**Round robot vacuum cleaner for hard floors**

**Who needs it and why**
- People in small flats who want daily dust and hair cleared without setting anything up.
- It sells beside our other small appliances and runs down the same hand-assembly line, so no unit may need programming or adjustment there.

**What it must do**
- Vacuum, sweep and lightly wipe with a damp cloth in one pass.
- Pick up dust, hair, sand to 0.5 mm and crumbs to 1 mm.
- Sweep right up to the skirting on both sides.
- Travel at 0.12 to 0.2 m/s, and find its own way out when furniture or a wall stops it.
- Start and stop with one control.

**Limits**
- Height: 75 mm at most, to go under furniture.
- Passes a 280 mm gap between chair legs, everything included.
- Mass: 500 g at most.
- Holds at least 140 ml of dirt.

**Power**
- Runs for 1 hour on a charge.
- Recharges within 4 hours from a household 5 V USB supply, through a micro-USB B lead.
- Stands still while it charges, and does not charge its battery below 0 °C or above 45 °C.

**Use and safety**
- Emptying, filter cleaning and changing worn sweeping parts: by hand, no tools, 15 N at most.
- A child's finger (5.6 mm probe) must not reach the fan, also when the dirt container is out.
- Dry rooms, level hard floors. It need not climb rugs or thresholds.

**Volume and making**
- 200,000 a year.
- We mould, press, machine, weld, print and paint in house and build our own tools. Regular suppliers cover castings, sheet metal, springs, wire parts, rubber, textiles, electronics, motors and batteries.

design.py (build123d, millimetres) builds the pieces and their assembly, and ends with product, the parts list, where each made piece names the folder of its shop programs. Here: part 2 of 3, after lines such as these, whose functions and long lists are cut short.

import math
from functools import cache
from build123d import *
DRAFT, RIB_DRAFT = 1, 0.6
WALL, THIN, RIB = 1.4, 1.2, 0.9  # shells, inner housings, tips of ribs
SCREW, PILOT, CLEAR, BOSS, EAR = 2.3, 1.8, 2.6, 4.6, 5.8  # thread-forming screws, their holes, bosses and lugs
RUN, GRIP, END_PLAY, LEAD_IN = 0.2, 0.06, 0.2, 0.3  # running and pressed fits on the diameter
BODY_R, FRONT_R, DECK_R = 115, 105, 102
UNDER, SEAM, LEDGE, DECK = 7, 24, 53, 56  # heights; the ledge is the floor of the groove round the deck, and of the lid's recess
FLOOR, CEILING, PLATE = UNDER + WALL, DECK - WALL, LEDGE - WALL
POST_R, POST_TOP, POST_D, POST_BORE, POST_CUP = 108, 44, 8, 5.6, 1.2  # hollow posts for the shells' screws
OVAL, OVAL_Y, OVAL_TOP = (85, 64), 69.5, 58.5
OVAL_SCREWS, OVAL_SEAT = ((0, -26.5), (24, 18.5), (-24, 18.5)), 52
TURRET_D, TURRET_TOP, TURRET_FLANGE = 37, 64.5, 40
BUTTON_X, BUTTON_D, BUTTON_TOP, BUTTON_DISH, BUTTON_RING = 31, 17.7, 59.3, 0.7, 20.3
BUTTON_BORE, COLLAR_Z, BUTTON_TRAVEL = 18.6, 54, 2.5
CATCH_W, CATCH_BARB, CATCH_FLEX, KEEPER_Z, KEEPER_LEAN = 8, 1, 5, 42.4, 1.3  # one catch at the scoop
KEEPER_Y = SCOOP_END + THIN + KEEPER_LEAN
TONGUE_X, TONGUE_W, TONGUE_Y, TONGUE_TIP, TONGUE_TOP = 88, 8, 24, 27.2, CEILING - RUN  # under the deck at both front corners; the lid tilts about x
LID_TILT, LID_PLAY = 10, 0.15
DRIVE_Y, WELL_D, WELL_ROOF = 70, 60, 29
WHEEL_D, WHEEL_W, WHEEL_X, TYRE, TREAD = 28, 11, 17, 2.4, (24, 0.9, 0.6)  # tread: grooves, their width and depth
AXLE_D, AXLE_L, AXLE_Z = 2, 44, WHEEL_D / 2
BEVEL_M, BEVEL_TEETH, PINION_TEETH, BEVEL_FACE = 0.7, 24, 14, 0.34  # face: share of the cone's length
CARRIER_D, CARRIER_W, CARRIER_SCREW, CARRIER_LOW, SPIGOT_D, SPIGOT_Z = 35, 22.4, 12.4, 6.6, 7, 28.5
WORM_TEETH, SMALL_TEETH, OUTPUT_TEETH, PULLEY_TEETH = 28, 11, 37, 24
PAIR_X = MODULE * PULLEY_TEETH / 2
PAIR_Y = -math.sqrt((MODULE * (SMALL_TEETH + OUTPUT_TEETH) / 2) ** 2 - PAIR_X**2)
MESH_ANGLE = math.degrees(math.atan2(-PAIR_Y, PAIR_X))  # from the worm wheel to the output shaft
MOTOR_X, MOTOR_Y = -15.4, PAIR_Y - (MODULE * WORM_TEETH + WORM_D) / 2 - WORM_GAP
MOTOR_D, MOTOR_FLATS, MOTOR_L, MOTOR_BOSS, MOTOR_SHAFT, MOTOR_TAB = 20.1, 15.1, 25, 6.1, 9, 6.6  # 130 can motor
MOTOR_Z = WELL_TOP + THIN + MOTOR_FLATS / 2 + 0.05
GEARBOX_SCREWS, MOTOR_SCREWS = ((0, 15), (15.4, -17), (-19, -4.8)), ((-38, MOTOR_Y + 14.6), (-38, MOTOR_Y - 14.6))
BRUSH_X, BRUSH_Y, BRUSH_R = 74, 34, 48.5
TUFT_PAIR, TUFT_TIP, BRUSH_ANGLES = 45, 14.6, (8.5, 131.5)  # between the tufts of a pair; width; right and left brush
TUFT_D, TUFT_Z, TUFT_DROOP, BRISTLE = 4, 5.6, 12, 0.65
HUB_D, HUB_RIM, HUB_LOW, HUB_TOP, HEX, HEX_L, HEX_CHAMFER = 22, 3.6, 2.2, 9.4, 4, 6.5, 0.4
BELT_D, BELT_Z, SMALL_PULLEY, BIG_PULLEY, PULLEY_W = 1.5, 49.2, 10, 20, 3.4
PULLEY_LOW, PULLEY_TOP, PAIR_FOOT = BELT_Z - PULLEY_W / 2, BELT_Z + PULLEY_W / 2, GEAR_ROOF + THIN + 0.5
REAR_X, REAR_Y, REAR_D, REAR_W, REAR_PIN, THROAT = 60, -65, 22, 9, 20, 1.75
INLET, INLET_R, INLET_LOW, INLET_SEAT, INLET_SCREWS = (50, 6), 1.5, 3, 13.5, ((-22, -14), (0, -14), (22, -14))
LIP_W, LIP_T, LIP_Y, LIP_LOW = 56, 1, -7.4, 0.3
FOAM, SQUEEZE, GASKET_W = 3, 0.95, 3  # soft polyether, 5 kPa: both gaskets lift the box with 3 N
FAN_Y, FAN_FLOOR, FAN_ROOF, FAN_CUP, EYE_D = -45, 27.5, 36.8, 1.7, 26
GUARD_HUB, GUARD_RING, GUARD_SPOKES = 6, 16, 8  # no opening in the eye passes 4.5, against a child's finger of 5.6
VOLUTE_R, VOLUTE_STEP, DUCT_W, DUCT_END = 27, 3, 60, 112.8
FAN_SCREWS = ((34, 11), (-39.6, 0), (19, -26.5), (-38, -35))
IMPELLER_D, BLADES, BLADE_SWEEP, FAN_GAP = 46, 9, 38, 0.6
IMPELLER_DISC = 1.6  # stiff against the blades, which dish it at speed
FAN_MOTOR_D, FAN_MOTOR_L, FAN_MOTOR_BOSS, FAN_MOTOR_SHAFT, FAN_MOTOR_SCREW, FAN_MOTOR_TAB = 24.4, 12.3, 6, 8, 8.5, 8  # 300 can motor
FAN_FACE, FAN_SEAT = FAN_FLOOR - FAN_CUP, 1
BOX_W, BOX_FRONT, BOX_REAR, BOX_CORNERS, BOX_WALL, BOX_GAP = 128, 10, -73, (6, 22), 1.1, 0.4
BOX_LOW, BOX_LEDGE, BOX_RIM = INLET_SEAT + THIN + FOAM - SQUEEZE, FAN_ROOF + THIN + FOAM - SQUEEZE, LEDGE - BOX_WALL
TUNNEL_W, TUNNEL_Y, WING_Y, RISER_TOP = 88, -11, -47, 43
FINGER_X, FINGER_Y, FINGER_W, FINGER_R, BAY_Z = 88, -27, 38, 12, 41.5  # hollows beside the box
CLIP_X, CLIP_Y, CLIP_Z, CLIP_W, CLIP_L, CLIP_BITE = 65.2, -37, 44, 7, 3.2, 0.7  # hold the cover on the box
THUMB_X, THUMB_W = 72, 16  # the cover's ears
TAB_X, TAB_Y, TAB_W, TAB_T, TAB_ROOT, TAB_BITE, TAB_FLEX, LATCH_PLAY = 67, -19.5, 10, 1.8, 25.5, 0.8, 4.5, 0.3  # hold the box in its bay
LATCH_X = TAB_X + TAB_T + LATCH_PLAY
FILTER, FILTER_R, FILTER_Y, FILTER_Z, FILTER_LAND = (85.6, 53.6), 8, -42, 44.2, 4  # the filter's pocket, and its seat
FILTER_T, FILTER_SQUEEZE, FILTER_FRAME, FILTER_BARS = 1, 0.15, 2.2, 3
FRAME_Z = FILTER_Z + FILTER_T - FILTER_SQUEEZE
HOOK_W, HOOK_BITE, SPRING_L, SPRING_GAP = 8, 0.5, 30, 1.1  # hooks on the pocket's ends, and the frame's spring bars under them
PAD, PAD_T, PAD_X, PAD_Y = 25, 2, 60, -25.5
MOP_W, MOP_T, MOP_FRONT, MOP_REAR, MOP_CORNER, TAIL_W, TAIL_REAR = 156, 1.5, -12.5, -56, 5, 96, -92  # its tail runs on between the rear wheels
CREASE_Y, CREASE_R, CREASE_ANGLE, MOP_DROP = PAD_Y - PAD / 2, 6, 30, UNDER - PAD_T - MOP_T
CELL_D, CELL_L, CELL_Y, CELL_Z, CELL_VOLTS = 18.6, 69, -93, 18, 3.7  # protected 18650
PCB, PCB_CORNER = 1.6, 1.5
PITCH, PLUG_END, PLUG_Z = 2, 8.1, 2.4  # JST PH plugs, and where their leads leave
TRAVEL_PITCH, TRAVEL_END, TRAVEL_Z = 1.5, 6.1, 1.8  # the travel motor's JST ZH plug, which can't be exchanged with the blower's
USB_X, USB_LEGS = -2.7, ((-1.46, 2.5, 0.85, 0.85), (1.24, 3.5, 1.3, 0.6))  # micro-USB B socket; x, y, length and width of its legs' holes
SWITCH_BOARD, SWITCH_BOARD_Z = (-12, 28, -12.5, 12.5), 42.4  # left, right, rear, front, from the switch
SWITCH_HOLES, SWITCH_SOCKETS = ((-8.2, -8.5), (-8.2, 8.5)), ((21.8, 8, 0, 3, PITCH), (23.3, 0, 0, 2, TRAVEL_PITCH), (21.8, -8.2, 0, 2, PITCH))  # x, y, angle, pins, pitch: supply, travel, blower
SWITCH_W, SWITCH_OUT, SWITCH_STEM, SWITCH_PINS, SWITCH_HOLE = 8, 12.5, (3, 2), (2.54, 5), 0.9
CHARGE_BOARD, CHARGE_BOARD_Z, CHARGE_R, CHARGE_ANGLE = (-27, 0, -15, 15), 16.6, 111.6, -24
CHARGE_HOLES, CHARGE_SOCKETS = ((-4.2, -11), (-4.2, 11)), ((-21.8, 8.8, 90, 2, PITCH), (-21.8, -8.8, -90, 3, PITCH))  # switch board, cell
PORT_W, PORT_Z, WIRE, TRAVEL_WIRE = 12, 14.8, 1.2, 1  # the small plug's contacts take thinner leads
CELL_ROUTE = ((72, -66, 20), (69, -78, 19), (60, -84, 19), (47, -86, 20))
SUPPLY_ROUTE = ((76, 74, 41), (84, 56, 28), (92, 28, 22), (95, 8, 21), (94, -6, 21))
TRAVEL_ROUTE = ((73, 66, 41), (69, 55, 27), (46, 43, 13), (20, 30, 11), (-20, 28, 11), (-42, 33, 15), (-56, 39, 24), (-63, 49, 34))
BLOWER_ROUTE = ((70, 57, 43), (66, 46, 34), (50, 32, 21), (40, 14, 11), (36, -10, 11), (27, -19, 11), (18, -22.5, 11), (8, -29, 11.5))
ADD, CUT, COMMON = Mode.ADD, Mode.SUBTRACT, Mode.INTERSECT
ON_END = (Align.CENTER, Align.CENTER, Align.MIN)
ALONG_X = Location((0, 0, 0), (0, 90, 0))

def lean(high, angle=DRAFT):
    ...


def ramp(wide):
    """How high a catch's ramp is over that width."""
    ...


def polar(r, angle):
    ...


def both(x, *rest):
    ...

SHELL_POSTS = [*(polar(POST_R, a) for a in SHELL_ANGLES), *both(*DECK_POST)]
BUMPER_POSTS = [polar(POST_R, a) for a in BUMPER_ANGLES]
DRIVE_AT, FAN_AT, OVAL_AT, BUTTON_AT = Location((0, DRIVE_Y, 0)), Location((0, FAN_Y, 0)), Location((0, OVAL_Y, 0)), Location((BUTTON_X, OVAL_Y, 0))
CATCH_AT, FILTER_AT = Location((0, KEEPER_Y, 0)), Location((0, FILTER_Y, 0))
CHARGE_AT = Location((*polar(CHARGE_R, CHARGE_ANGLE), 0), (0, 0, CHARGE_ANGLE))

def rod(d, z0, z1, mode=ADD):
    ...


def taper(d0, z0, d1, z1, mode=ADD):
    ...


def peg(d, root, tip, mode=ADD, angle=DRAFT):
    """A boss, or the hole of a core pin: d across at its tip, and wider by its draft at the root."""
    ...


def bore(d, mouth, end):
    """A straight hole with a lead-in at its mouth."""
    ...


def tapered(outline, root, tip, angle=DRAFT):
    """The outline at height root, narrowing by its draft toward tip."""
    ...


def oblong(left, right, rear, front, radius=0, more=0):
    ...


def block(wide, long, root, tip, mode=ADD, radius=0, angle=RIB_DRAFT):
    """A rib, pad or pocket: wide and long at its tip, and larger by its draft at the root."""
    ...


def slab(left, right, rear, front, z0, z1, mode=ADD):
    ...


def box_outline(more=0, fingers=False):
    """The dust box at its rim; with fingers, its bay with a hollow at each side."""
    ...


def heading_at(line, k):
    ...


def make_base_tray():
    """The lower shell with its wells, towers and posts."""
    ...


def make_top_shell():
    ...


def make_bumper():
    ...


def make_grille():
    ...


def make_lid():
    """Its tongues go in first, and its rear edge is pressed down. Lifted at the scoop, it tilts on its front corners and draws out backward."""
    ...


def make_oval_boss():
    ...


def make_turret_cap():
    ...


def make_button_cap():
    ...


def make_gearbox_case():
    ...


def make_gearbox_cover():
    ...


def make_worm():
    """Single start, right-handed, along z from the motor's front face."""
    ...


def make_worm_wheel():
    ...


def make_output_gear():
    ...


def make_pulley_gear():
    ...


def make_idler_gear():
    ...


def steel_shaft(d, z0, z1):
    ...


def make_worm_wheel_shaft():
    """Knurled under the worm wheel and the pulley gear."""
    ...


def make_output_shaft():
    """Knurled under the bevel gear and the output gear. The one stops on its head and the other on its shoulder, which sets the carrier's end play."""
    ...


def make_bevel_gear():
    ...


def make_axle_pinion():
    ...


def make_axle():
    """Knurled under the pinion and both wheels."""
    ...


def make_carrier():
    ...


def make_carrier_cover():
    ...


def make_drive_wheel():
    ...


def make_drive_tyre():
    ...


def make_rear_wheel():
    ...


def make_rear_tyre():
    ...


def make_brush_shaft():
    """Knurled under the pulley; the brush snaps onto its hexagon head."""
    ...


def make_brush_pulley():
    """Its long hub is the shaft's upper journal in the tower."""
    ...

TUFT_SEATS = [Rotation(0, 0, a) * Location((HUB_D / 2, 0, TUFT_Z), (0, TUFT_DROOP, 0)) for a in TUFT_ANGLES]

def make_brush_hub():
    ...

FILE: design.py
@cache
def make_tuft():
    """A bundle of bristles with its root along x, as the floor bends it up and fans it out; free, it points 2.4 below the floor."""
    pitch, long = 0.8, BRUSH_R - HUB_D / 2
    roots = sorted(((k - (4 - abs(row)) / 2) * pitch, row * pitch * math.sqrt(3) / 2) for row in range(-2, 3) for k in range(5 - abs(row)))
    with BuildPart() as tuft:
        with Locations(ALONG_X):
            rod(TUFT_D + 0.1, -HUB_RIM, 0)
        strands = []
        for k, (y, z) in enumerate(roots):
            tip = Vector(long + 0.5 * (k * 2 % 3 - 1), TUFT_TIP * (k / (len(roots) - 1) - 0.5), 0.6 + z / 6 - TUFT_Z)
            start, end = Vector(-0.2, y, z), tip.rotate(Axis.Y, -TUFT_DROOP)
            strands.append(Plane(start, z_dir=end - start) * Cylinder(BRISTLE / 2, (end - start).length, align=ON_END, mode=Mode.PRIVATE))
        add(strands)
    return tuft.part


BELT_SPAN = math.hypot(BRUSH_X - PAIR_X, BRUSH_Y - DRIVE_Y - PAIR_Y)
BELT_ANGLE = math.degrees(math.atan2(BRUSH_Y - DRIVE_Y - PAIR_Y, BRUSH_X - PAIR_X))


@cache
def make_belt():
    slope = 90 + math.degrees(math.asin((BIG_PULLEY - SMALL_PULLEY) / 2 / BELT_SPAN))
    (x0, y0), (x1, y1) = polar(SMALL_PULLEY / 2, slope), polar(BIG_PULLEY / 2, slope)
    x1 += BELT_SPAN
    with BuildPart() as belt:
        with BuildLine() as middle:
            Line((x0, y0), (x1, y1))
            ThreePointArc((x1, y1), (BELT_SPAN + BIG_PULLEY / 2, 0), (x1, -y1))
            Line((x1, -y1), (x0, -y0))
            ThreePointArc((x0, -y0), (-SMALL_PULLEY / 2, 0), (x0, y0))
        with BuildSketch(Plane((x0, y0, 0), z_dir=(x1 - x0, y1 - y0, 0))):
            Circle(BELT_D / 2)
        sweep(path=middle.wire())
    return belt.part


# Air path


def inlet_outline(more=0):
    return oblong(-INLET[0] / 2, INLET[0] / 2, -INLET[1] / 2, INLET[1] / 2, INLET_R, more)


@cache
def make_inlet_frame():
    top = INLET_SEAT + THIN
    with BuildPart() as frame:
        extrude(oblong(-LIP_W / 2 - 3, LIP_W / 2 + 3, INLET_SCREWS[0][1] - EAR / 2, INLET[1] / 2 + GASKET_W + 0.5, 3).moved(Location((0, 0, INLET_SEAT))), THIN)
        add(tapered(inlet_outline(THIN), INLET_SEAT, INLET_LOW))
        add(tapered(inlet_outline(), top, INLET_LOW), mode=CUT)
        with Locations(*INLET_SCREWS):
            rod(CLEAR, INLET_SEAT, top, CUT)
    return frame.part


def lip_outline():
    """Its shoulders stand on the tray's floor, under the inlet frame."""
    with BuildSketch() as outline:
        add(oblong(-LIP_W / 2, LIP_W / 2, LIP_LOW, INLET_SEAT))
        add(oblong(-LIP_W / 2 - 3, LIP_W / 2 + 3, FLOOR, INLET_SEAT))
        fillet([v for v in outline.vertices() if abs(v.X) > LIP_W / 2 + 1 or v.Y < UNDER], 0.8)
    return outline.sketch


def cut_sheet(outline, thick):
    with BuildPart() as sheet:
        extrude(outline, thick, dir=(0, 0, 1))
    return sheet.part


@cache
def make_inlet_lip():
    return cut_sheet(lip_outline(), LIP_T)


@cache
def make_inlet_gasket():
    with BuildSketch() as outline:
        add(inlet_outline(GASKET_W))
        add(inlet_outline(), mode=CUT)
    return cut_sheet(outline.sketch, FOAM)


@cache
def make_blower_gasket():
    with BuildSketch() as outline:
        Circle(EYE_D / 2 + GASKET_W)
        Circle(EYE_D / 2, mode=CUT)
    return cut_sheet(outline.sketch, FOAM)


def filter_outline(more=0):
    return oblong(-FILTER[0] / 2, FILTER[0] / 2, -FILTER[1] / 2, FILTER[1] / 2, FILTER_R, more)


@cache
def make_filter():
    """Polypropylene needle felt, heat-bonded under the ring and the bars of its frame."""
    return cut_sheet(filter_outline(-RUN / 2), FILTER_T)


def mop_outline():
    with BuildSketch() as outline:
        add(oblong(-MOP_W / 2, MOP_W / 2, MOP_REAR, MOP_FRONT))
        add(oblong(-TAIL_W / 2, TAIL_W / 2, TAIL_REAR, MOP_FRONT))
        fillet(outline.vertices(), MOP_CORNER)
    return outline.sketch


CREASE_MIDDLE = CREASE_R + MOP_T / 2
MOP_SLOPE = (MOP_DROP - 2 * (CREASE_MIDDLE - polar(CREASE_MIDDLE, CREASE_ANGLE)[0])) / math.sin(math.radians(CREASE_ANGLE))  # the straight between the creases


@cache
def make_mop_cloth():
    """Only its front band is on the hook pads. Behind them it hangs limp in two creases, and trails on the floor under its own weight:
    0.02 N dry and 0.1 N damp, with 5.5 of air above it, so it takes no load off the wheels."""
    with BuildPart() as cloth:
        with BuildSketch(Plane.YZ):
            with BuildLine():
                band = Line((MOP_FRONT, MOP_DROP + MOP_T / 2), (CREASE_Y, MOP_DROP + MOP_T / 2))
                down = JernArc(band @ 1, band % 1, CREASE_MIDDLE, CREASE_ANGLE)
                slope = PolarLine(down @ 1, MOP_SLOPE, direction=down % 1)
                level = JernArc(slope @ 1, slope % 1, CREASE_MIDDLE, -CREASE_ANGLE)
                Line(level @ 1, (TAIL_REAR, MOP_T / 2))
            trace(line_width=MOP_T)
        extrude(amount=MOP_W, both=True)
        extrude(mop_outline(), UNDER, dir=(0, 0, 1), mode=COMMON)
    return cloth.part


def volute(more=0):
    """The scroll's room about the impeller's axis: three quarter circles that widen anticlockwise, then the duct."""
    step, rear = VOLUTE_STEP / 2, -BODY_R - FAN_Y - 5
    r1, r2, r3 = (VOLUTE_R + k * VOLUTE_STEP for k in range(3))
    tongue = Vector(step, step) + Vector(polar(r1, -105))
    with BuildSketch() as outline:
        with BuildLine():
            RadiusArc(tongue, (step + r1, step), -r1)
            RadiusArc((step + r1, step), (-step, step + r2), -r2)
            RadiusArc((-step, step + r2), (-step - r3, -step), -r3)
            Polyline((-step - r3, -step), (-step - r3, -15), (-DUCT_W / 2, rear), (DUCT_W / 2, rear), (DUCT_W / 2, rear + 13), tongue + Vector(-2.4, -3.4), tongue)
        make_face()
        fillet(outline.vertices().sort_by_distance(tongue)[:2], 2)
        if more:
            offset(amount=more)
    return outline.sketch


def fan_lugs(z):
    with BuildSketch(Plane.XY.offset(z)) as lugs:
        for (x, y), angle in zip(FAN_SCREWS, (195, 0, 125, 0)):
            with Locations(Location((x, y, 0), (0, 0, angle))):
                Circle(EAR / 2)
                Rectangle(7.5, EAR, align=(Align.MIN, Align.CENTER))
    extrude(lugs.sketch, THIN)


def end_duct():
    with Locations((0, -FAN_Y)):
        peg(2 * DUCT_END, 0, DECK, COMMON, RIB_DRAFT)


@cache
def make_scroll_floor():
    top = FAN_FLOOR + THIN
    with BuildPart() as floor:
        extrude(volute(THIN).moved(Location((0, 0, FAN_FLOOR))), THIN, dir=(0, 0, 1))
        fan_lugs(FAN_FLOOR)
        end_duct()
        peg(FAN_MOTOR_D + 2 * THIN, FAN_FLOOR, FAN_FACE, angle=15)  # sunk, so that the motor's screws clear the impeller
        peg(FAN_MOTOR_D - 0.4, top, FAN_FACE + FAN_SEAT, CUT, 15)
        bore(FAN_MOTOR_BOSS + 0.1, FAN_FACE, top)  # front of a 300 motor
        with Locations(*both(FAN_MOTOR_SCREW, 0)):
            rod(2.2, FAN_FACE, top, CUT)
        with Locations(*FAN_SCREWS):
            rod(CLEAR, FAN_FLOOR, top, CUT)
        with BuildPart():  # saddles that keep the cell in its cradle
            with Locations((-10, CELL_Y - FAN_Y)), GridLocations(24, 0, 2, 1):
                block(RIB, CELL_D - 1, FAN_FLOOR, CELL_Z + 5.5)
            with Locations(Location((0, CELL_Y - FAN_Y, CELL_Z)) * ALONG_X):
                Cylinder(CELL_D / 2, CELL_L, mode=CUT)
    return floor.part


@cache
def make_scroll():
    low, top = FAN_FLOOR + THIN, FAN_ROOF + THIN
    with BuildPart() as scroll:
        add(tapered(volute(THIN), low, top))
        fan_lugs(low)
        add(tapered(volute(), low, FAN_ROOF), mode=CUT)
        end_duct()
        with Locations(*FAN_SCREWS):
            rod(CLEAR, low, low + THIN, CUT)
        with BuildSketch(Plane.XY.offset(FAN_ROOF)):  # the eye, guarded by a ring and curved spokes
            Circle(EYE_D / 2)
            Circle(GUARD_RING / 2 + THIN / 2, mode=CUT)
            Circle(GUARD_RING / 2 - THIN / 2)
            Circle(GUARD_HUB / 2, mode=CUT)
            with PolarLocations(0, GUARD_SPOKES):
                add(vane(2, EYE_D / 2 + 1, 40, 1), mode=CUT)
        extrude(amount=THIN, mode=CUT)
    return scroll.part


def vane(inner, outer, sweep_angle, thick):
    """A curved strip from radius inner to outer, swept back clockwise."""
    with BuildSketch() as strip:
        with BuildLine():
            middle = ThreePointArc((inner, 0), polar((inner + outer) / 2, -0.6 * sweep_angle), polar(outer, -sweep_angle), mode=Mode.PRIVATE)
        SlotArc(middle, thick)
    return strip.sketch


@cache
def make_impeller():
    low = FAN_FLOOR + THIN + FAN_GAP
    face = low + IMPELLER_DISC
    with BuildPart() as impeller:
        rod(IMPELLER_D, low, face)
        blade = tapered(vane(EYE_D / 2 - 3, IMPELLER_D / 2 - 0.8, BLADE_SWEEP, THIN), face, FAN_ROOF - FAN_GAP)
        with PolarLocations(0, BLADES):
            add(blade)
        peg(AXLE_D + 2.6, face, FAN_FACE + FAN_MOTOR_SHAFT, angle=5)
        rod(AXLE_D + 3, FAN_FACE + 2, low)
        bore(AXLE_D - GRIP, FAN_FACE + 2, FAN_FACE + FAN_MOTOR_SHAFT)
    return impeller.part


def box_body(inset=0):
    """The dust box, or its room: deep in front and at both sides, and shallow over the blower and the rear wheels."""
    grow = inset + lean(BOX_LEDGE - BOX_LOW + 1)
    with BuildSketch() as arch:
        add(oblong(-TUNNEL_W / 2, TUNNEL_W / 2, 2 * BOX_REAR + 10, TUNNEL_Y, 8, grow))
        add(oblong(-BOX_W, BOX_W, 2 * BOX_REAR, WING_Y, more=grow))
        fillet([v for v in arch.vertices() if abs(v.Y - WING_Y - grow) < 0.01 and abs(v.X) < BOX_W / 2], 5 - inset)
    with BuildPart() as body:
        add(tapered(box_outline(-inset), BOX_RIM, BOX_LOW + inset))
        add(tapered(arch.sketch, BOX_LOW - 1, BOX_LEDGE + inset), mode=CUT)
    return body.part


def at_both_sides(x, y, z, wide, outline, low, high):
    """A catch at each side of the dust box, from its outline about x and z. Its flanks narrow by their draft from high down to low."""
    with BuildPart() as catch:
        with BuildSketch(Plane.XZ), Locations((x, z)):
            Polygon(*outline, align=None)
        extrude(amount=wide, both=True)
        block(3 * BOX_W, wide, high, low, COMMON)
    right = catch.part.moved(Location((0, y, 0)))
    return [right, right.mirror(Plane.YZ)]


def box_tabs():
    """They stand on the box's walls and hold it down on its gaskets until they are pinched. The gaskets' push leans them outward, deeper under their keepers."""
    top, root, wall, barb = BOX_RIM - BAY_Z, TAB_ROOT - BAY_Z, BOX_W / 2 - TAB_X, LATCH_X + TAB_BITE - TAB_X
    slant, foot = lean(top - root, RIB_DRAFT), root - TAB_T
    outline = [(wall - 1, top), (wall - 1, foot), (TAB_T - slant, foot), (TAB_T, -3.5), (barb, -0.6), (barb, 0), (TAB_T, 0), (TAB_T - slant / 2, top),
               (0, top), (-slant, root), (wall + slant, root), (wall, top)]
    return at_both_sides(TAB_X, TAB_Y, BAY_Z, TAB_W, outline, TAB_ROOT - TAB_T, BOX_RIM)


def hook_windows(high):
    """Under the hooks of the filter's pocket; the felt covers them."""
    with Locations(*both(FILTER[0] / 2 - BOX_WALL / 2, FILTER_Y)):
        slab(-BOX_WALL / 2, BOX_WALL / 2, -HOOK_W / 2 - RUN, HOOK_W / 2 + RUN, FILTER_Z - BOX_WALL, high, CUT)


def filter_pocket():
    """A collar round a flat seat, which is cored from below, and a ramped hook at each end."""
    shelf, top, reach = BOX_LEDGE + BOX_WALL, FRAME_Z + FILTER_FRAME, RUN + HOOK_BITE
    tip = ramp(HOOK_BITE)
    hook = [(0.1, -1), (0, -ramp(RUN)), (-reach, tip), (-reach, tip + 0.3), (0, tip + 1.6), (BOX_WALL - 0.1, tip + 1.6), (BOX_WALL, -1)]
    with BuildPart() as pocket:
        with Locations(FILTER_AT):
            add(tapered(filter_outline(BOX_WALL + 0.1), shelf, top))
            add(tapered(filter_outline(lean(top - FILTER_Z)), top, FILTER_Z), mode=CUT)
            chamfer(pocket.faces().sort_by(Axis.Z)[-1].inner_wires()[0].edges(), LEAD_IN)
            add(tapered(filter_outline(-FILTER_LAND), FILTER_Z, shelf), mode=CUT)
        add(at_both_sides(FILTER[0] / 2, FILTER_Y, top, HOOK_W, hook, top + 3, FILTER_Z))
    return pocket.part


def seat_groove():
    with BuildPart() as groove:
        add(tapered(filter_outline(lean(FILTER_Z - BOX_WALL - BOX_LEDGE)), BOX_LEDGE, FILTER_Z - BOX_WALL))
        add(tapered(filter_outline(BOX_WALL - FILTER_LAND), FILTER_Z - BOX_WALL, BOX_LEDGE), mode=CUT)
    return groove.part.moved(FILTER_AT)


@cache
def make_dust_box():
    shelf, keeper = BOX_LEDGE + BOX_WALL, CLIP_X - RUN - BOX_W / 2 + BOX_WALL / 2
    with BuildPart() as box:
        add(box_body())
        add(box_tabs())
        add(at_both_sides(CLIP_X - RUN, CLIP_Y, CLIP_Z, CLIP_W - 0.4,  # the cover's clips catch under these ramps
                          [(0.1, BOX_RIM - CLIP_Z), (-keeper, BOX_RIM - CLIP_Z), (-keeper, -ramp(keeper)), (0, 0)], CLIP_Z - CLIP_L, BOX_RIM))
        add(box_body(BOX_WALL), mode=CUT)
        # The riser keeps the slot's section, and so the air's speed, up to its mouth above the shelf. Dirt drops into the trough
        # all round it; its rear wall runs on up to the cover, so that nothing slides back in from the filter.
        add(tapered(inlet_outline(BOX_WALL), BOX_LOW, RISER_TOP, RIB_DRAFT))
        with Locations((0, -(INLET[1] + RIB) / 2)):
            block(INLET[0] - 2 * INLET_R, RIB, BOX_LOW, BOX_RIM - RUN)
        add(tapered(inlet_outline(), BOX_LOW, RISER_TOP, RIB_DRAFT), mode=CUT)
        add(filter_pocket())
        add(seat_groove(), mode=CUT)
        hook_windows(FILTER_Z)
        with Locations(FAN_AT):
            with PolarLocations(EYE_D / 2 + 3.5, 6):  # keep a clogged felt off the outlet
                block(5, RIB, shelf, FILTER_Z - 2 * FILTER_SQUEEZE)
            rod(EYE_D, BOX_LEDGE, shelf, CUT)
    return box.part


def barb_windows(low, high):
    with Locations(*both(CLIP_X - 0.45, CLIP_Y)):
        slab(-0.55, 0.55, -CLIP_W / 2 - 0.2, CLIP_W / 2 + 0.2, low, high, CUT)


@cache
def make_box_cover():
    """A thumb under either ear swings that clip outward and up its ramp, at about 7 N."""
    high, hook = BOX_RIM - CLIP_Z, RUN + CLIP_BITE
    clip = [(0.1, high), (0, 0.1), (-hook, 0.1 - ramp(hook)), (-hook, -0.4 - ramp(hook)), (0, -CLIP_L), (1.1, -CLIP_L), (WALL, high)]
    with BuildPart() as cover:
        with BuildSketch(Plane.XY.offset(BOX_RIM)):
            add(box_outline())
            add(oblong(-THUMB_X, THUMB_X, CLIP_Y - THUMB_W / 2, CLIP_Y + THUMB_W / 2, 4))
        extrude(amount=BOX_WALL)
        add(tapered(box_outline(-BOX_WALL - 0.1), BOX_RIM, BOX_RIM - 2.5, 3))  # lip
        add(tapered(box_outline(-2 * BOX_WALL - 0.2), BOX_RIM - 2.5, BOX_RIM), mode=CUT)
        add(at_both_sides(CLIP_X, CLIP_Y, CLIP_Z, CLIP_W, clip, CLIP_Z - CLIP_L, BOX_RIM))
        barb_windows(BOX_RIM, LEDGE)
    return cover.part


@cache
def make_filter_frame():
    """Its ring clamps the felt on the seat. The spring bar at each end snaps under a hook, and lets go at a pull of about 4 N."""
    with BuildPart() as frame:
        extrude(filter_outline(-RUN), FILTER_FRAME, dir=(0, 0, 1))
        chamfer(frame.edges().group_by(Axis.Z)[0], LEAD_IN)
        extrude(filter_outline(-FILTER_LAND), FILTER_FRAME, dir=(0, 0, 1), mode=CUT)
        with BuildSketch(), Locations(*both(FILTER[0] / 2 - RUN - THIN - SPRING_GAP / 2, 0)):
            SlotOverall(SPRING_L, SPRING_GAP, rotation=90)
        extrude(amount=FILTER_FRAME, mode=CUT)
        with GridLocations((FILTER[0] - 2 * FILTER_LAND) / (FILTER_BARS + 1), 0, FILTER_BARS, 1):
            Box(WALL, FILTER[1] - FILTER_LAND, FILTER_FRAME, align=ON_END)
        block(THIN, FILTER[1] / 2, FILTER_FRAME, BOX_RIM - FRAME_Z)  # grip, on which the box's cover bears
    return frame.part


# Boards and bought parts


def socket_place(x, y, angle, pins=2, pitch=PITCH):
    return Location((x, y, PCB), (0, 0, angle))


def bare_board(size, holes, sockets):
    with BuildPart() as board:
        extrude(oblong(*size, radius=PCB_CORNER), PCB)
        with Locations(*holes):
            rod(CLEAR, 0, PCB, CUT)
        for socket in sockets:
            with Locations(socket_place(*socket)), GridLocations(0, socket[4], 1, socket[3]):
                rod(0.75, -PCB, 0, CUT)
    return board.part


@cache
def make_switch_board():
    with BuildPart() as board:
        add(bare_board(SWITCH_BOARD, SWITCH_HOLES, SWITCH_SOCKETS))
        with GridLocations(*SWITCH_PINS, 3, 2):
            rod(SWITCH_HOLE, 0, PCB, CUT)
    return board.part


@cache
def make_charge_board():
    with BuildPart() as board:
        add(bare_board(CHARGE_BOARD, CHARGE_HOLES, CHARGE_SOCKETS))
        with BuildSketch():
            for x, y, long, wide in USB_LEGS:
                with Locations((USB_X + x, y), (USB_X + x, -y)):
                    if long > wide:
                        SlotOverall(long, wide)
                    else:
                        Circle(wide / 2)
        extrude(amount=PCB, mode=CUT)
    return board.part


def ph_socket(pins):
    """JST PH side-entry socket, its mouth toward +x."""
    half = (pins - 1) * PITCH / 2
    with BuildPart() as socket:
        slab(-1.35, 6.25, -half - 1.95, half + 1.95, 0, 4.8)
        slab(1.25, 6.25, -half - 1.4, half + 1.4, 0.6, 4.2, CUT)
        slab(2.5, 6.25, -0.6, 0.6, 4.2, 4.8, CUT)  # keyway
        with GridLocations(0, PITCH, 1, pins):
            slab(-0.25, 0.25, -0.25, 0.25, -3.4, 0)
    return socket.part


def ph_plug(pins):
    """JST PH plug, as it sits in its socket."""
    half = (pins - 1) * PITCH / 2
    with BuildPart() as plug:
        slab(1.25, 6.25, -half - 1.41, half + 1.41, 0.59, 4.21)
        slab(6.25, PLUG_END, -half - 1.9, half + 1.9, 0.2, 4.6)
        slab(3, 6.25, -0.5, 0.5, 4.2, 4.6)  # key
    return plug.part


def make_socket():
    return ph_socket(2)


def make_plug():
    return ph_plug(2)


def make_cell_socket():
    return ph_socket(3)


def make_cell_plug():
    return ph_plug(3)


def make_travel_socket():
    """JST ZH side-entry socket, its mouth toward +x and too small for a PH plug."""
    with BuildPart() as socket:
        slab(-1, 4.7, -2.25, 2.25, 0, 3.6)
        slab(0.9, 4.7, -1.8, 1.8, 0.5, 3.1, CUT)
        slab(1.9, 4.7, -0.5, 0.5, 3.1, 3.6, CUT)  # keyway
        with GridLocations(0, TRAVEL_PITCH, 1, 2):
            slab(-0.2, 0.2, -0.2, 0.2, -2.6, 0)
    return socket.part


def make_travel_plug():
    """JST ZH plug, as it sits in its socket."""
    with BuildPart() as plug:
        slab(0.9, 4.7, -1.81, 1.81, 0.49, 3.11)
        slab(4.7, TRAVEL_END, -2.2, 2.2, 0.2, 3.4)
        slab(2.2, 4.7, -0.4, 0.4, 3.1, 3.4)  # key
    return plug.part


def make_usb_socket():
    """Micro-USB B, its mouth toward +x and 1 past the board's edge."""
    with BuildPart() as socket:
        with BuildSketch(Plane.YZ.offset(1)) as shell:
            Polygon((-2.7, 0), (2.7, 0), (3.75, 1.1), (3.75, 2.45), (-3.75, 2.45), (-3.75, 1.1), align=None)
            fillet(shell.vertices(), 0.5)
        extrude(amount=-5)
        with BuildSketch(Plane.YZ.offset(1)):
            offset(shell.sketch, -0.3)
            with Locations((0, 1.55)):
                Rectangle(5, 0.6, mode=CUT)  # tongue
        extrude(amount=-3.5, mode=CUT)
        x, y, long, _ = USB_LEGS[1]
        with Locations((USB_X + x, y + 0.1), (USB_X + x, -y - 0.1)):
            slab(-long / 4, long / 4, -0.1, 0.1, -1, 1.4)  # the shell's front legs
    return socket.part


def make_switch():
    with BuildPart() as body:
        Box(SWITCH_W, SWITCH_W, SWITCH_W, align=ON_END)
        chamfer(body.faces().sort_by(Axis.Z)[-1].edges(), 0.3)
        wide, long = (size / 2 for size in SWITCH_STEM)
        slab(-wide - 0.1, wide + 0.1, -long - 0.1, long + 0.1, SWITCH_W - 1, SWITCH_W, CUT)
        slab(-wide - 0.6, wide + 0.6, -long - 0.6, long + 0.6, SWITCH_W - 1.75 - BUTTON_TRAVEL, SWITCH_W - 0.75, CUT)
        with GridLocations(*SWITCH_PINS, 3, 2):
            slab(-0.3, 0.3, -0.15, 0.15, -3.5, 0)
    return body.part


def make_switch_stem():
    with BuildPart() as stem:
        wide, long = (size / 2 for size in SWITCH_STEM)
        slab(-wide - 0.5, wide + 0.5, -long - 0.5, long + 0.5, SWITCH_W - 1.75, SWITCH_W - 0.75)
        slab(-wide, wide, -long, long, SWITCH_W - 1, SWITCH_OUT)
        chamfer(stem.faces().sort_by(Axis.Z)[-1].edges(), 0.3)
    return stem.part


def can_motor(d, flats, long, cap, boss, boss_high, tab):
    """Its front face lies on z = 0, and its flats face y."""
    with BuildPart() as motor:
        for less, top, low in ((0, 0, cap - long), (1, cap - long, -long)):
            with BuildSketch(Plane.XY.offset(top)):
                Circle((d - less) / 2)
                Rectangle(2 * d, flats - less, mode=COMMON)
            extrude(amount=low - top)
        fillet(motor.faces().sort_by(Axis.Z)[-1].edges(), 0.9)
        rod(boss, 0, boss_high)
        rod(boss, -long - 1.5, -long)
        rod(AXLE_D + 0.04, -2.6, boss_high, CUT)
        with Locations(*both(tab, 0)):
            slab(-0.2, 0.2, -1, 1, -long - cap / 4 - 1.75, -long)  # terminals
    return motor.part


def make_travel_motor():
    return can_motor(MOTOR_D, MOTOR_FLATS, MOTOR_L, 5, MOTOR_BOSS, 1.6, MOTOR_TAB)


def make_travel_rotor():
    return steel_shaft(AXLE_D, -2.5, MOTOR_SHAFT)


def make_blower_motor():
    with BuildPart() as motor:
        add(can_motor(FAN_MOTOR_D, 2 * FAN_MOTOR_D, FAN_MOTOR_L, 2.5, FAN_MOTOR_BOSS, 1.2, FAN_MOTOR_TAB))
        with Locations(*both(FAN_MOTOR_SCREW, 0)):
            rod(2, -3, 0, CUT)
    return motor.part


def make_blower_rotor():
    return steel_shaft(AXLE_D, -2.5, FAN_MOTOR_SHAFT)


def make_cell():
    """18650 in its sleeve."""
    with BuildPart() as cell:
        Cylinder(CELL_D / 2, CELL_L)
        fillet(cell.edges().filter_by(GeomType.CIRCLE), 0.6)
    return cell.part


def make_hook_pad():
    return cut_sheet(oblong(-PAD / 2, PAD / 2, -PAD / 2, PAD / 2, 1), PAD_T)


def make_wheel_pin():
    return steel_shaft(AXLE_D, 0, REAR_PIN)


def pan_screw(d, long, head, high, flange=0, pointed=True):
    with BuildPart() as screw:
        rod(head, 0, high)
        fillet(screw.edges().group_by(Axis.Z)[-1], 0.45 * high)
        with PolarLocations(0, 2, angular_range=180):
            slab(-head / 4, head / 4, -0.25, 0.25, 0.4 * high, high, CUT)  # cross recess
        if flange:
            rod(flange, 0, 0.6)
        point = 0.8 * d if pointed else 0.25
        rod(d, point - long, 0)
        taper(d, point - long, 0.5 if pointed else d - 0.5, -long)
    return screw.part


def make_short_screw():
    return pan_screw(SCREW, 6, 4.4, 1.9)


def make_long_screw():
    return pan_screw(SCREW, 8, 4.4, 1.9)


def make_idler_screw():
    return pan_screw(SCREW, 6, 4.4, 1.9, flange=6.6)


def make_motor_screw():
    return pan_screw(2, 3, 4, 1.6, pointed=False)


def plug_ends(place, pins=2, pitch=PITCH, end=PLUG_END, high=PLUG_Z):
    """For each lead of a plug: where it leaves, and the end of its first straight."""
    return [[(place * Location((end + out, (k - (pins - 1) / 2) * pitch, high))).position for out in (0, 2)] for k in range(pins)]


def leads(colours, starts, route, ends, wire=WIRE):
    """Leads that run side by side along route. Each starts and ends with a short straight, given from its terminal outward."""
    starts, ends = ([[Vector(p) for p in lead] for lead in side] for side in (starts, ends))
    first, last = (sum((lead[1] for lead in side), Vector()) / len(side) for side in (starts, ends))
    line = [first, *map(Vector, route), last]
    ways = [heading_at(line, k) for k in range(1, len(line) - 1)]
    cables = []
    for k, (colour, start, end) in enumerate(zip(colours, starts, ends)):
        aside = (k - (len(colours) - 1) / 2) * wire
        through = [*((p, start[1] - start[0]) for p in start),
                   *((p + Vector(0, 0, 1).cross(way).normalized() * aside, way) for p, way in zip(line[1:], ways)),
                   *((p, end[0] - end[1]) for p in end[::-1])]
        cables.append({"d": wire, "finish": f"{colour} plastic", "through": [["frame", list(p), list(way.normalized())] for p, way in through]})
    return cables


def copies(name, *numbers):
    return [f"{name}-{n}" for n in numbers]


def span(name, first, last):
    return copies(name, *range(first, last + 1))


def made(folder, material, finish, **more):
    return {"folder": folder, "material": material, "finish": finish, **more}


def hinge(name, on, at, axis, **more):
    return {"name": name, "type": "hinge", "on": on, "moves": name, "at": list(at), "axis": list(axis), **more}


def put(what, way=None, travel=40, **more):
    return {"put": [what] if isinstance(what, str) else what, **({"from": list(way), "travel": travel} if way else {}), **more}

def group(name, way, travel, *steps):
    return [{"group": name, "steps": list(steps)}, put(f"@{name}", way, travel)]


if __name__ == "__main__":
    UP, DOWN, RIGHT, LEFT = (0, 0, 1), (0, 0, -1), (1, 0, 0), (-1, 0, 0)
    FLIP, LID_OUT, BOX_LIFT = Rotation(180, 0, 0), 115, 50
    lid_pivot, lid_way = [0, TONGUE_Y, TONGUE_TOP], [0, *polar(1, 180 - LID_TILT)]
    axle_at = DRIVE_AT * Location((0, 0, AXLE_Z)) * ALONG_X
    motor_at = DRIVE_AT * Location((MOTOR_X, MOTOR_Y, MOTOR_Z)) * ALONG_X * Rotation(0, 0, 90)
    driver_at, idler_at = (DRIVE_AT * Location((x, PAIR_Y, 0)) for x in (-PAIR_X, PAIR_X))
    brushes = [Location((*xy, 0), (0, 0, a)) for xy, a in zip(both(BRUSH_X, BRUSH_Y), BRUSH_ANGLES)]
    wheels = [axle_at * Location((0, 0, z)) for z in (WHEEL_X, -WHEEL_X)]
    rear_wheels = [Location(at) * ALONG_X for at in both(REAR_X, REAR_Y, REAR_D / 2)]
    blower_at = FAN_AT * Location((0, 0, FAN_FACE))
    switch_board_at, charge_board_at = BUTTON_AT * Location((0, 0, SWITCH_BOARD_Z)), CHARGE_AT * Location((0, 0, CHARGE_BOARD_Z))
    sockets = [*(switch_board_at * socket_place(*s) for s in SWITCH_SOCKETS), *(charge_board_at * socket_place(*s) for s in CHARGE_SOCKETS)]
    two_pin, three_pin = sockets[2:4], [sockets[4], sockets[0]]
    short_screw, long_screw, motor_screw, socket, plug = make_short_screw(), make_long_screw(), make_motor_screw(), make_socket(), make_plug()
    assembly = Compound(children=[
        Location() * make_base_tray(),  # Base tray-1
        Location() * make_top_shell(),  # Top shell-1
        Location() * make_bumper(),  # Bumper-1
        Location() * make_grille(),  # Grille-1
        Location() * make_lid(),  # Lid-1
        OVAL_AT * make_oval_boss(),  # Oval boss-1
        OVAL_AT * make_turret_cap(),  # Turret cap-1
        BUTTON_AT * make_button_cap(),  # Button cap-1
        DRIVE_AT * make_gearbox_case(),  # Gearbox case-1
        DRIVE_AT * make_gearbox_cover(),  # Gearbox cover-1
        motor_at * make_travel_motor(),  # Travel motor-1
        motor_at * make_travel_rotor(),  # Travel rotor-1
        motor_at * make_worm(),  # Worm-1
        driver_at * make_worm_wheel(),  # Worm wheel-1
        driver_at * make_worm_wheel_shaft(),  # Worm wheel shaft-1
        driver_at * make_pulley_gear(),  # Pulley gear-1
        idler_at * Rotation(0, 0, 180 / PULLEY_TEETH) * make_idler_gear(),  # Idler gear-1
        DRIVE_AT * Rotation(0, 0, MESH_ANGLE) * make_output_gear(),  # Output gear-1
        DRIVE_AT * make_output_shaft(),  # Output shaft-1
        DRIVE_AT * Location((0, 0, AXLE_Z)) * make_bevel_gear(),  # Bevel gear-1
        DRIVE_AT * make_carrier(),  # Carrier-1
        DRIVE_AT * make_carrier_cover(),  # Carrier cover-1
        axle_at * make_axle(),  # Axle-1
        axle_at * Rotation(0, 0, 180 / PINION_TEETH) * make_axle_pinion(),  # Axle pinion-1
        *[at * make_drive_wheel() for at in wheels],  # Drive wheel
        *[at * make_drive_tyre() for at in wheels],  # Drive tyre
        *[at * make_rear_wheel() for at in rear_wheels],  # Rear wheel
        *[at * make_rear_tyre() for at in rear_wheels],  # Rear tyre
        *[at * Location((0, 0, -REAR_PIN / 2)) * make_wheel_pin() for at in rear_wheels],  # Wheel pin
        *[at * make_brush_shaft() for at in brushes],  # Brush shaft
        *[at * make_brush_pulley() for at in brushes],  # Brush pulley
        *[at * make_brush_hub() for at in brushes],  # Brush hub
        *[at * seat * make_tuft() for at in brushes for seat in TUFT_SEATS],  # Tuft
        *[at * Location((0, 0, BELT_Z), (0, 0, a)) * make_belt() for at, a in ((idler_at, BELT_ANGLE), (driver_at, 180 - BELT_ANGLE))],  # Belt
        Location() * make_inlet_frame(),  # Inlet frame-1
        Location((0, LIP_Y + LIP_T / 2, 0), (90, 0, 0)) * make_inlet_lip(),  # Inlet lip-1
        Location((0, 0, INLET_SEAT + THIN)) * make_inlet_gasket(),  # Inlet gasket-1
        Location() * make_dust_box(),  # Dust box-1
        Location() * make_box_cover(),  # Box cover-1
        FILTER_AT * Location((0, 0, FRAME_Z - FILTER_T)) * make_filter(),  # Filter-1
        FILTER_AT * Location((0, 0, FRAME_Z)) * make_filter_frame(),  # Filter frame-1
        FAN_AT * Location((0, 0, FAN_ROOF + THIN)) * make_blower_gasket(),  # Blower gasket-1
        FAN_AT * make_scroll(),  # Scroll-1
        FAN_AT * make_scroll_floor(),  # Scroll floor-1
        FAN_AT * make_impeller(),  # Impeller-1
        blower_at * make_blower_motor(),  # Blower motor-1
        blower_at * make_blower_rotor(),  # Blower rotor-1
        *[Location(at) * make_hook_pad() for at in both(PAD_X, PAD_Y, UNDER - PAD_T)],  # Hook pad
        Location() * make_mop_cloth(),  # Mop cloth-1
        Location((0, CELL_Y, CELL_Z)) * ALONG_X * make_cell(),  # Cell-1
        switch_board_at * make_switch_board(),  # Switch board-1
        switch_board_at * Location((0, 0, PCB)) * make_switch(),  # Switch-1
        switch_board_at * Location((0, 0, PCB)) * make_switch_stem(),  # Switch stem-1
        charge_board_at * make_charge_board(),  # Charge board-1
        charge_board_at * Location((0, 0, PCB)) * make_usb_socket(),  # USB socket-1
        *[at * socket for at in two_pin],  # Socket
        *[at * plug for at in two_pin],  # Plug
        sockets[1] * make_travel_socket(),  # Travel socket-1
        sockets[1] * make_travel_plug(),  # Travel plug-1
        *[at * make_cell_socket() for at in three_pin],  # Cell socket
        *[at * make_cell_plug() for at in three_pin],  # Cell plug
        *[DRIVE_AT * Location((*xy, MOTOR_Z + WALL)) * long_screw for xy in (*GEARBOX_SCREWS, *MOTOR_SCREWS)],  # Long screw
        *[FAN_AT * Location((*xy, FAN_FLOOR + 2 * THIN)) * long_screw for xy in FAN_SCREWS],  # Long screw
        *[Location((*xy, POST_TOP - WALL)) * FLIP * long_screw for xy in (*SHELL_POSTS, *BUMPER_POSTS)],  # Long screw
        *[DRIVE_AT * Location((0, y, AXLE_Z - 1 - THIN)) * FLIP * long_screw for y in (CARRIER_SCREW, -CARRIER_SCREW)],  # Long screw
        *[at * Location((*xy, PCB)) * long_screw for at, holes in ((switch_board_at, SWITCH_HOLES), (charge_board_at, CHARGE_HOLES)) for xy in holes],  # Long screw
        *[Location((*xy, INLET_SEAT + THIN)) * short_screw for xy in INLET_SCREWS],  # Short screw
        *[OVAL_AT * Location((*xy, OVAL_SEAT - THIN)) * FLIP * short_screw for xy in OVAL_SCREWS],  # Short screw
        idler_at * Location((0, 0, PULLEY_TOP + END_PLAY)) * make_idler_screw(),  # Idler screw-1
        *[blower_at * Location(at) * motor_screw for at in both(FAN_MOTOR_SCREW, 0, FAN_SEAT)],  # Motor screw
    ])

    PINK, DECK_PINK, BLACK, WHITE, GREY = "#fcc3d4 plastic", "#f0adc0 plastic", "black plastic", "white plastic", "light grey plastic"
    POM, STEEL = "acetal (POM)", "cold-heading steel C10C"
    TRAVEL_MOTOR, BLOWER_MOTOR = "small brushed DC motor 130, 6 V, 12500 rpm, knurled shaft", "small brushed DC motor 300, 3.7 V, 14000 rpm, 2 W, knurled shaft"
    unsnapped = {"rear catch": CATCH_FLEX}
    tilted = {**unsnapped, "lid.turn": LID_TILT}
    pinched = {"right tab": TAB_FLEX, "left tab": TAB_FLEX}
    SWITCH = "PCB latching push switch 8 x 8, self-locking"

    product = {
        "name": "Round robot sweeper",
        "yearly": 200000,
        "pieces": {
            "Base tray": made("base_tray", "ABS", DECK_PINK),
            "Top shell": made("top_shell", "ABS", DECK_PINK),
            "Bumper": made("bumper", "ABS", PINK),
            "Grille": made("grille", "ABS", BLACK),
            "Lid": made("lid", "ABS", DECK_PINK),
            "Oval boss": made("oval_boss", "ABS", PINK),
            "Turret cap": made("turret_cap", "ABS", "#fae3e9 paint"),
            "Button cap": made("button_cap", "PC", DECK_PINK),
            "Gearbox case": made("gearbox_case", "ABS", BLACK),
            "Gearbox cover": made("gearbox_cover", "ABS", BLACK),
            "Worm": made("worm", POM, WHITE),
            "Worm wheel": made("worm_wheel", "PA6", WHITE),
            "Worm wheel shaft": made("worm_wheel_shaft", STEEL, "nickel"),
            "Pulley gear": made("pulley_gear", POM, WHITE),
            "Idler gear": made("idler_gear", "PA6", WHITE),
            "Output gear": made("output_gear", POM, WHITE),
            "Output shaft": made("output_shaft", STEEL, "nickel"),
            "Bevel gear": made("bevel_gear", POM, WHITE),
            "Carrier": made("carrier", "ABS", BLACK),
            "Carrier cover": made("carrier_cover", "ABS", BLACK),
            "Axle": made("axle", STEEL, "nickel"),
            "Axle pinion": made("axle_pinion", "PA6", WHITE),
            "Drive wheel": made("drive_wheel", "PP", BLACK),
            "Drive tyre": made("drive_tyre", "rubber NR", "black rubber"),
            "Rear wheel": made("rear_wheel", "PP", BLACK),
            "Rear tyre": made("rear_tyre", "rubber NR", "black rubber"),
            "Brush shaft": made("brush_shaft", STEEL, "nickel"),
            "Brush pulley": made("brush_pulley", POM, BLACK),
            "Brush hub": made("brush_hub", "PP", BLACK),
            "Inlet frame": made("inlet_frame", "ABS", GREY),
            "Inlet lip": made("inlet_lip", "silicone", "light grey rubber"),
            "Inlet gasket": made("inlet_gasket", "foam", "dark grey foam"),
            "Dust box": made("dust_box", "PP", GREY),
            "Box cover": made("box_cover", "PP", "clear"),
            "Filter": made("filter", "felt", "white felt"),
            "Filter frame": made("filter_frame", "PP", GREY),
            "Blower gasket": made("blower_gasket", "foam", "dark grey foam"),
            "Scroll": made("scroll", "ABS", BLACK),
            "Scroll floor": made("scroll_floor", "ABS", BLACK),
            "Impeller": made("impeller", "PP", BLACK),
            "Mop cloth": made("mop_cloth", "felt", "white felt"),
            "Switch board": made("switch_board", "FR4", "#d9c27a plastic"),
            "Charge board": made("charge_board", "FR4", "green plastic"),
            "Travel motor": {"bought": TRAVEL_MOTOR, "material": "steel", "finish": "zinc steel", "grams": 16.6},
            "Travel rotor": {"bought": TRAVEL_MOTOR, "material": "steel", "finish": "steel", "grams": 0.3},
            "Blower motor": {"bought": BLOWER_MOTOR, "material": "steel", "finish": "zinc steel", "grams": 21.6,
                             "threads": [{"male": False, "d": 2, "pitch": 0.4, "from": [x, y, 0], "to": [x, y, -3]} for x, y in both(FAN_MOTOR_SCREW, 0)]},
            "Blower rotor": {"bought": BLOWER_MOTOR, "material": "steel", "finish": "steel", "grams": 0.3},
            "Tuft": {"bought": "nylon bristle tuft 4 x 41, root fused", "material": "PA6", "finish": BLACK, "grams": 0.3, "flexible": True},
            "Belt": {"bought": "round silicone drive belt 1.5 mm, endless, 175 long", "material": "silicone", "finish": "white rubber", "grams": 0.4, "flexible": True},
            "Wheel pin": {"bought": "ISO2338 2x20"},
            "Hook pad": {"bought": "self-adhesive hook tape 25 x 25", "material": "PA6", "finish": WHITE, "grams": 0.3},
            "Cell": {"bought": "lithium-ion cell 18650, 3.7 V, 1200 mAh, with protection circuit, thermistor and leads", "material": "steel", "finish": "#1668d8 plastic", "grams": 36},
            "Switch": {"bought": SWITCH, "material": "pa66", "finish": GREY, "grams": 0.84},
            "Switch stem": {"bought": SWITCH, "material": "pom", "finish": WHITE, "grams": 0.11},
            "USB socket": {"bought": "micro-USB B socket, 5 V 1.8 A", "material": "stainless steel", "finish": "nickel", "grams": 0.3},
            "Socket": {"bought": "JST S2B-PH socket, 2 pins, 2 A", "material": "pa66", "finish": WHITE, "grams": 0.15},
            "Plug": {"bought": "JST PHR-2 plug, 2 pins, 2 A", "material": "pa66", "finish": WHITE, "grams": 0.1},
            "Travel socket": {"bought": "JST S2B-ZR socket, 2 pins, 1 A", "material": "pa66", "finish": WHITE, "grams": 0.1},
            "Travel plug": {"bought": "JST ZHR-2 plug, 2 pins, 1 A", "material": "pa66", "finish": WHITE, "grams": 0.05},
            "Cell socket": {"bought": "JST S3B-PH socket, 3 pins, 2 A", "material": "pa66", "finish": WHITE, "grams": 0.2},
            "Cell plug": {"bought": "JST PHR-3 plug, 3 pins, 2 A", "material": "pa66", "finish": WHITE, "grams": 0.15},
            "Long screw": {"bought": "TAPPING 2.3x8"},
            "Short screw": {"bought": "TAPPING 2.3x6"},
            "Idler screw": {"bought": "flanged tapping screw 2.3 x 6", "material": "steel", "finish": "zinc steel", "grams": 0.4,
                            "threads": [{"male": True, "d": SCREW, "pitch": -1, "from": [0, 0, 0], "to": [0, 0, -6]}]},
            "Motor screw": {"bought": "ISO7045 M2x3"},  # bought with a locking patch
        },
        "bodies": {
            "frame": ["Base tray-1"],
            "swivel": ["Carrier-1", "Carrier cover-1", *copies("Long screw", 19, 20)],
            "axle": ["Axle-1", "Axle pinion-1", *copies("Drive wheel", 1, 2), *copies("Drive tyre", 1, 2)],
            "output shaft": ["Output shaft-1", "Output gear-1", "Bevel gear-1"],
            "worm wheel": ["Worm wheel-1", "Worm wheel shaft-1", "Pulley gear-1"],
            "worm": ["Travel rotor-1", "Worm-1"],
            "idler": ["Idler gear-1"],
            "right brush": ["Brush shaft-1", "Brush pulley-1", "Brush hub-1", *span("Tuft", 1, 6)],
            "left brush": ["Brush shaft-2", "Brush pulley-2", "Brush hub-2", *span("Tuft", 7, 12)],
            "right rear wheel": ["Rear wheel-1", "Rear tyre-1"],
            "left rear wheel": ["Rear wheel-2", "Rear tyre-2"],
            "impeller": ["Blower rotor-1", "Impeller-1"],
            "lid": ["Lid-1"],
            "dust box": ["Dust box-1", "Box cover-1", "Filter-1", "Filter frame-1"],
            "button": ["Button cap-1", "Switch stem-1"],
            "mop": ["Mop cloth-1"],
        },
        "joins": [
            ["Button cap-1", "Switch stem-1", "press"],
            # These seats are knurled, and drawn plain
            ["Worm-1", "Travel rotor-1", "press"], ["Impeller-1", "Blower rotor-1", "press"],
            *([gear, "Worm wheel shaft-1", "press"] for gear in ("Worm wheel-1", "Pulley gear-1")),
            *([gear, "Output shaft-1", "press"] for gear in ("Output gear-1", "Bevel gear-1")),
            *([part, "Axle-1", "press"] for part in ("Axle pinion-1", "Drive wheel-1", "Drive wheel-2")),
            *([f"Brush pulley-{n}", f"Brush shaft-{n}", "press"] for n in (1, 2)),
            *([f"{end} tyre-{n}", f"{end} wheel-{n}", "press"] for end in ("Drive", "Rear") for n in (1, 2)),  # stretched over the crown
            *([f"Tuft-{n + 1}", f"Brush hub-{n // 6 + 1}", "press"] for n in range(12)),  # each root is also melted over inside the rim
            *([f"Brush hub-{n}", f"Brush shaft-{n}", "snap"] for n in (1, 2)),
            *([f"Wheel pin-{n}", "Base tray-1", "snap"] for n in (1, 2)),
            *([f"Hook pad-{n}", "Base tray-1", "glue"] for n in (1, 2)),
            ["Inlet gasket-1", "Inlet frame-1", "glue"], ["Blower gasket-1", "Scroll-1", "glue"],
            ["Box cover-1", "Dust box-1", "snap"], ["Filter frame-1", "Dust box-1", "snap"], ["Filter-1", "Filter frame-1", "weld"],
            *([part, "Switch board-1", "solder"] for part in ("Switch-1", "Cell socket-2", "Travel socket-1", "Socket-1")),
            *([part, "Charge board-1", "solder"] for part in ("USB socket-1", "Socket-2", "Cell socket-1")),
            ["Travel plug-1", "Travel socket-1", "press"], *([f"Plug-{n}", f"Socket-{n}", "press"] for n in (1, 2)), *([f"Cell plug-{n}", f"Cell socket-{n}", "press"] for n in (1, 2)),  # held by their contacts and detents
        ],
        "joints": [
            hinge("output shaft", "frame", DRIVE_AT.position, UP),
            # The carrier hangs loosely on the output shaft. Held straight by its tyres, it falls back as fast as the shaft turns,
            # and the wheels roll; when they are blocked, the shaft takes it round.
            hinge("swivel", "output shaft", DRIVE_AT.position, DOWN),
            hinge("axle", "swivel", axle_at.position, LEFT),
            hinge("worm wheel", "frame", driver_at.position, UP),
            hinge("worm", "frame", motor_at.position, RIGHT),
            hinge("idler", "frame", idler_at.position, UP),
            hinge("right brush", "frame", brushes[0].position, UP),
            hinge("left brush", "frame", brushes[1].position, UP),
            hinge("right rear wheel", "frame", rear_wheels[0].position, LEFT),
            hinge("left rear wheel", "frame", rear_wheels[1].position, LEFT),
            hinge("impeller", "frame", blower_at.position, UP),
            {"name": "lid", "type": "turn-slide", "on": "frame", "moves": "lid", "at": lid_pivot, "axis": lid_way, "about": LEFT,
             "range": {"turn": [0, LID_TILT], "slide": [0, LID_OUT]}, "comes_out": True, "holds_by": "hand", "after": tilted},
            {"name": "dust box", "type": "slide", "on": "frame", "moves": "dust box", "at": [0, TAB_Y, BOX_RIM], "axis": UP, "range": [0, BOX_LIFT],
             "comes_out": True, "holds_by": "hand", "after": {**tilted, "lid.slide": LID_OUT, **pinched}},
            {"name": "button", "type": "slide", "on": "frame", "moves": "button", "at": [BUTTON_X, OVAL_Y, BUTTON_TOP], "axis": DOWN, "range": [0, BUTTON_TRAVEL],
             "holds_by": ["Switch-1", "Switch stem-1"]},
            {"name": "mop", "type": "slide", "on": "frame", "moves": "mop", "at": [0, PAD_Y, UNDER - PAD_T], "axis": DOWN, "range": [0, 20], "loose": True},
        ],
        "limbs": [
            {"name": "rear catch", "of": "Lid-1", "box": [[-CATCH_W / 2 - 1, KEEPER_Y - 2, KEEPER_Z - 4], [CATCH_W / 2 + 1, KEEPER_Y + 2, CEILING - 0.2]],
             "at": [0, KEEPER_Y + RUN + THIN / 2, CEILING], "axis": RIGHT, "range": [0, CATCH_FLEX]},
            *({"name": name, "of": "Dust box-1", "box": [[side * (TAB_X + 1) - 2.5, TAB_Y - TAB_W / 2 - 1, TAB_ROOT + 0.2], [side * (TAB_X + 1) + 2.5, TAB_Y + TAB_W / 2 + 1, LEDGE]],
               "at": [side * (TAB_X + TAB_T / 2), TAB_Y, TAB_ROOT], "axis": [0, -side, 0], "range": [0, TAB_FLEX]} for name, side in zip(pinched, (1, -1))),
        ],
        "stops": [{"joint": "lid.turn", "at": 0, "between": ["Lid-1", "Top shell-1"]}],
        "couples": [
            {"follows": "axle", "drive": "swivel", "ratio": BEVEL_TEETH / PINION_TEETH, "between": ["Axle pinion-1", "Bevel gear-1"]},
            {"follows": "worm wheel", "drive": "worm", "ratio": -1 / WORM_TEETH, "between": ["Worm wheel-1", "Worm-1"]},
            {"follows": "output shaft", "drive": "worm wheel", "ratio": -SMALL_TEETH / OUTPUT_TEETH, "between": ["Output gear-1", "Worm wheel-1"]},
            {"follows": "idler", "drive": "worm wheel", "ratio": -1, "between": ["Idler gear-1", "Pulley gear-1"]},
            {"follows": "right brush", "drive": "idler", "between": ["Brush pulley-1", "Idler gear-1"], "belt": "Belt-1"},
            {"follows": "left brush", "drive": "worm wheel", "between": ["Brush pulley-2", "Pulley gear-1"], "belt": "Belt-2"},
        ],
        "drives": [
            # One motor on 3.7 V drives wheels, swivel and brushes. Worm, gears and plastic bores are packed with PTFE silicone grease
            # (friction 0.1, so the worm passes 48%), and no bore runs faster than 220 rpm. At 6,100 rpm the worm gives its wheel 5.8 mN m:
            # 3 turn the brushes at 110 rpm, and 2.2 pull 0.25 N of drag at 0.16 m/s. Stalled behind its fuse, the motor gives the output
            # shaft 64 mN m; swinging the carrier at a wall takes 29 with the tyres at friction 1, and 41 at 1.4.
            {"joint": "worm", "by": ["Travel motor-1", "Travel rotor-1"], "rated": 0.00043, "peak": 0.0018, "speed": 36600},
            # At 10,400 rpm the impeller draws 370 Pa with the slot shut, and 290 Pa at 1.35 litres a second: 160 go in 3,300 mm2 of felt,
            # 40 in slot and riser, 30 in the eye and 60 in the grille. The air rises at 4.5 to 5 m/s; sand of 0.5 falls at 3.9, a crumb of 1 at 4.3.
            {"joint": "impeller", "by": ["Blower motor-1", "Blower rotor-1"], "rated": 0.0009, "peak": 0.003, "speed": 62000},
        ],
        "rolls": {"along": [0, 1, 0], "driven_by": "axle",
                  "wheels": [["axle", "Drive tyre-1"], ["axle", "Drive tyre-2"], ["right rear wheel", "Rear tyre-1"], ["left rear wheel", "Rear tyre-2"]]},
        # Rails: USB, 5 V 0.6 A, feeds the charger only, and while it is plugged in a transistor on the charge board cuts the motors' rail.
        # The cell, 3.7 V, gives 0.7 A in use and 1.8 A as both motors start.
        # Cell plug to charge board: plus, thermistor, minus. Charge board to switch board: the motors' rail.
        # At the switch board that lead has a three-pin plug like the cell's (plus, empty, minus), which enters neither motor's socket.
        # Switch board to travel motor: 0.16 A, 0.5 A stalled, behind a resettable fuse that holds 0.2 A and trips by 0.42 A.
        # Switch board to blower motor: 0.5 A, 1.3 A stalled, behind one that holds 0.6 A and trips by 1.2 A.
        # One 5.7 A transistor carries both, and the button, which is the only stop, switches its gate.
        "cables": [
            *leads(("red", "yellow", "black"), plug_ends(sockets[4], 3), CELL_ROUTE, [[(CELL_L / 2 + out, CELL_Y + k * PITCH, CELL_Z + 2) for out in (0, 3)] for k in (1, 0, -1)]),
            *leads(("red", "black"), plug_ends(sockets[0], 3)[::2], SUPPLY_ROUTE, plug_ends(sockets[3])[::-1]),
            *leads(("red", "black"), plug_ends(sockets[1], 2, TRAVEL_PITCH, TRAVEL_END, TRAVEL_Z), TRAVEL_ROUTE,
                   [[(motor_at * Location((x, 0, -MOTOR_L - out))).position for out in (3, 5)] for x in (-MOTOR_TAB, MOTOR_TAB)], TRAVEL_WIRE),
            *leads(("red", "black"), plug_ends(sockets[2]), BLOWER_ROUTE, [[(x, FAN_Y + out, FAN_FACE - FAN_MOTOR_L - 1.6) for out in (1, 5)] for x in (-FAN_MOTOR_TAB, FAN_MOTOR_TAB)]),
        ],
        "spec": {"size": [246, 2 * BODY_R, TURRET_TOP], "grams": 420,
                 "volts": CELL_VOLTS, "watts": 2.6, "run_hours": 1,
                 "flows": [{"of": "air", "in": [0, 0, INLET_LOW + 2], "out": [0, 4 - DUCT_END, FAN_ROOF - 4]}]},
        "order": [
            put("Base tray-1"),
            put("Gearbox case-1", UP),
            *group("carrier", DOWN, 50, put("Output shaft-1"), put("Bevel gear-1", UP), put("Carrier-1", UP)),
            put("Output gear-1", UP),  # pressed on in the open case, with the shaft's head on an anvil
            *group("worm wheel", UP, 40, put("Worm wheel shaft-1"), put("Worm wheel-1", DOWN, 20)),
            *group("travel motor", UP, 40, put(["Travel motor-1", "Travel rotor-1"]), put("Worm-1", RIGHT, 15)),
            put("Gearbox cover-1", UP), put(span("Long screw", 1, 5), UP),  # after worm and gears are greased
            *group("axle", DOWN, 40, put("Axle-1"), put("Axle pinion-1", RIGHT, 30), put("Drive wheel-1", RIGHT, 15), put("Drive wheel-2", LEFT, 15),
                   put("Drive tyre-1", RIGHT, 15), put("Drive tyre-2", LEFT, 15)),
            put("Carrier cover-1", DOWN), put(copies("Long screw", 19, 20), DOWN),
            *(step for n in (1, 2) for step in group(f"rear wheel {n}", DOWN, 30, put(f"Rear wheel-{n}"), put(f"Rear tyre-{n}", RIGHT, 15), put(f"Wheel pin-{n}", RIGHT, 20))),
            put("Inlet lip-1", UP, 60), put("Inlet frame-1", UP, 60), put(span("Short screw", 1, 3), UP, 60), put("Inlet gasket-1", UP, 60),
            put(copies("Brush shaft", 1, 2), DOWN, 60), put(copies("Brush pulley", 1, 2), UP),
            put("Pulley gear-1", UP), put("Idler gear-1", UP), put("Idler screw-1", UP),
            put("Cell-1", UP, 60),
            *group("blower", UP, 60, put("Scroll floor-1"), put(["Blower motor-1", "Blower rotor-1"], DOWN), put(copies("Motor screw", 1, 2), UP), put("Impeller-1", UP)),
            put("Scroll-1", UP), put(span("Long screw", 6, 9), UP), put("Blower gasket-1", UP),
            *group("switch board", UP, 40, put("Switch board-1"), put(["Switch-1", "Switch stem-1"], UP), put(["Cell socket-2", "Travel socket-1", "Socket-1"], UP)),
            put(copies("Long screw", 21, 22), UP), put("Button cap-1", UP),
            put(copies("Belt", 1, 2), in_place="wound"),  # stretched over their pulleys
            *group("charge board", UP, 50, put("Charge board-1"), put(["USB socket-1", "Socket-2", "Cell socket-1"], UP)),
            put(copies("Long screw", 23, 24), UP),
            *(put(name, Plane(at).x_dir, 6) for name, at in zip(("Cell plug-2", "Travel plug-1", *span("Plug", 1, 2), "Cell plug-1"), sockets)),
            put("Grille-1", UP),
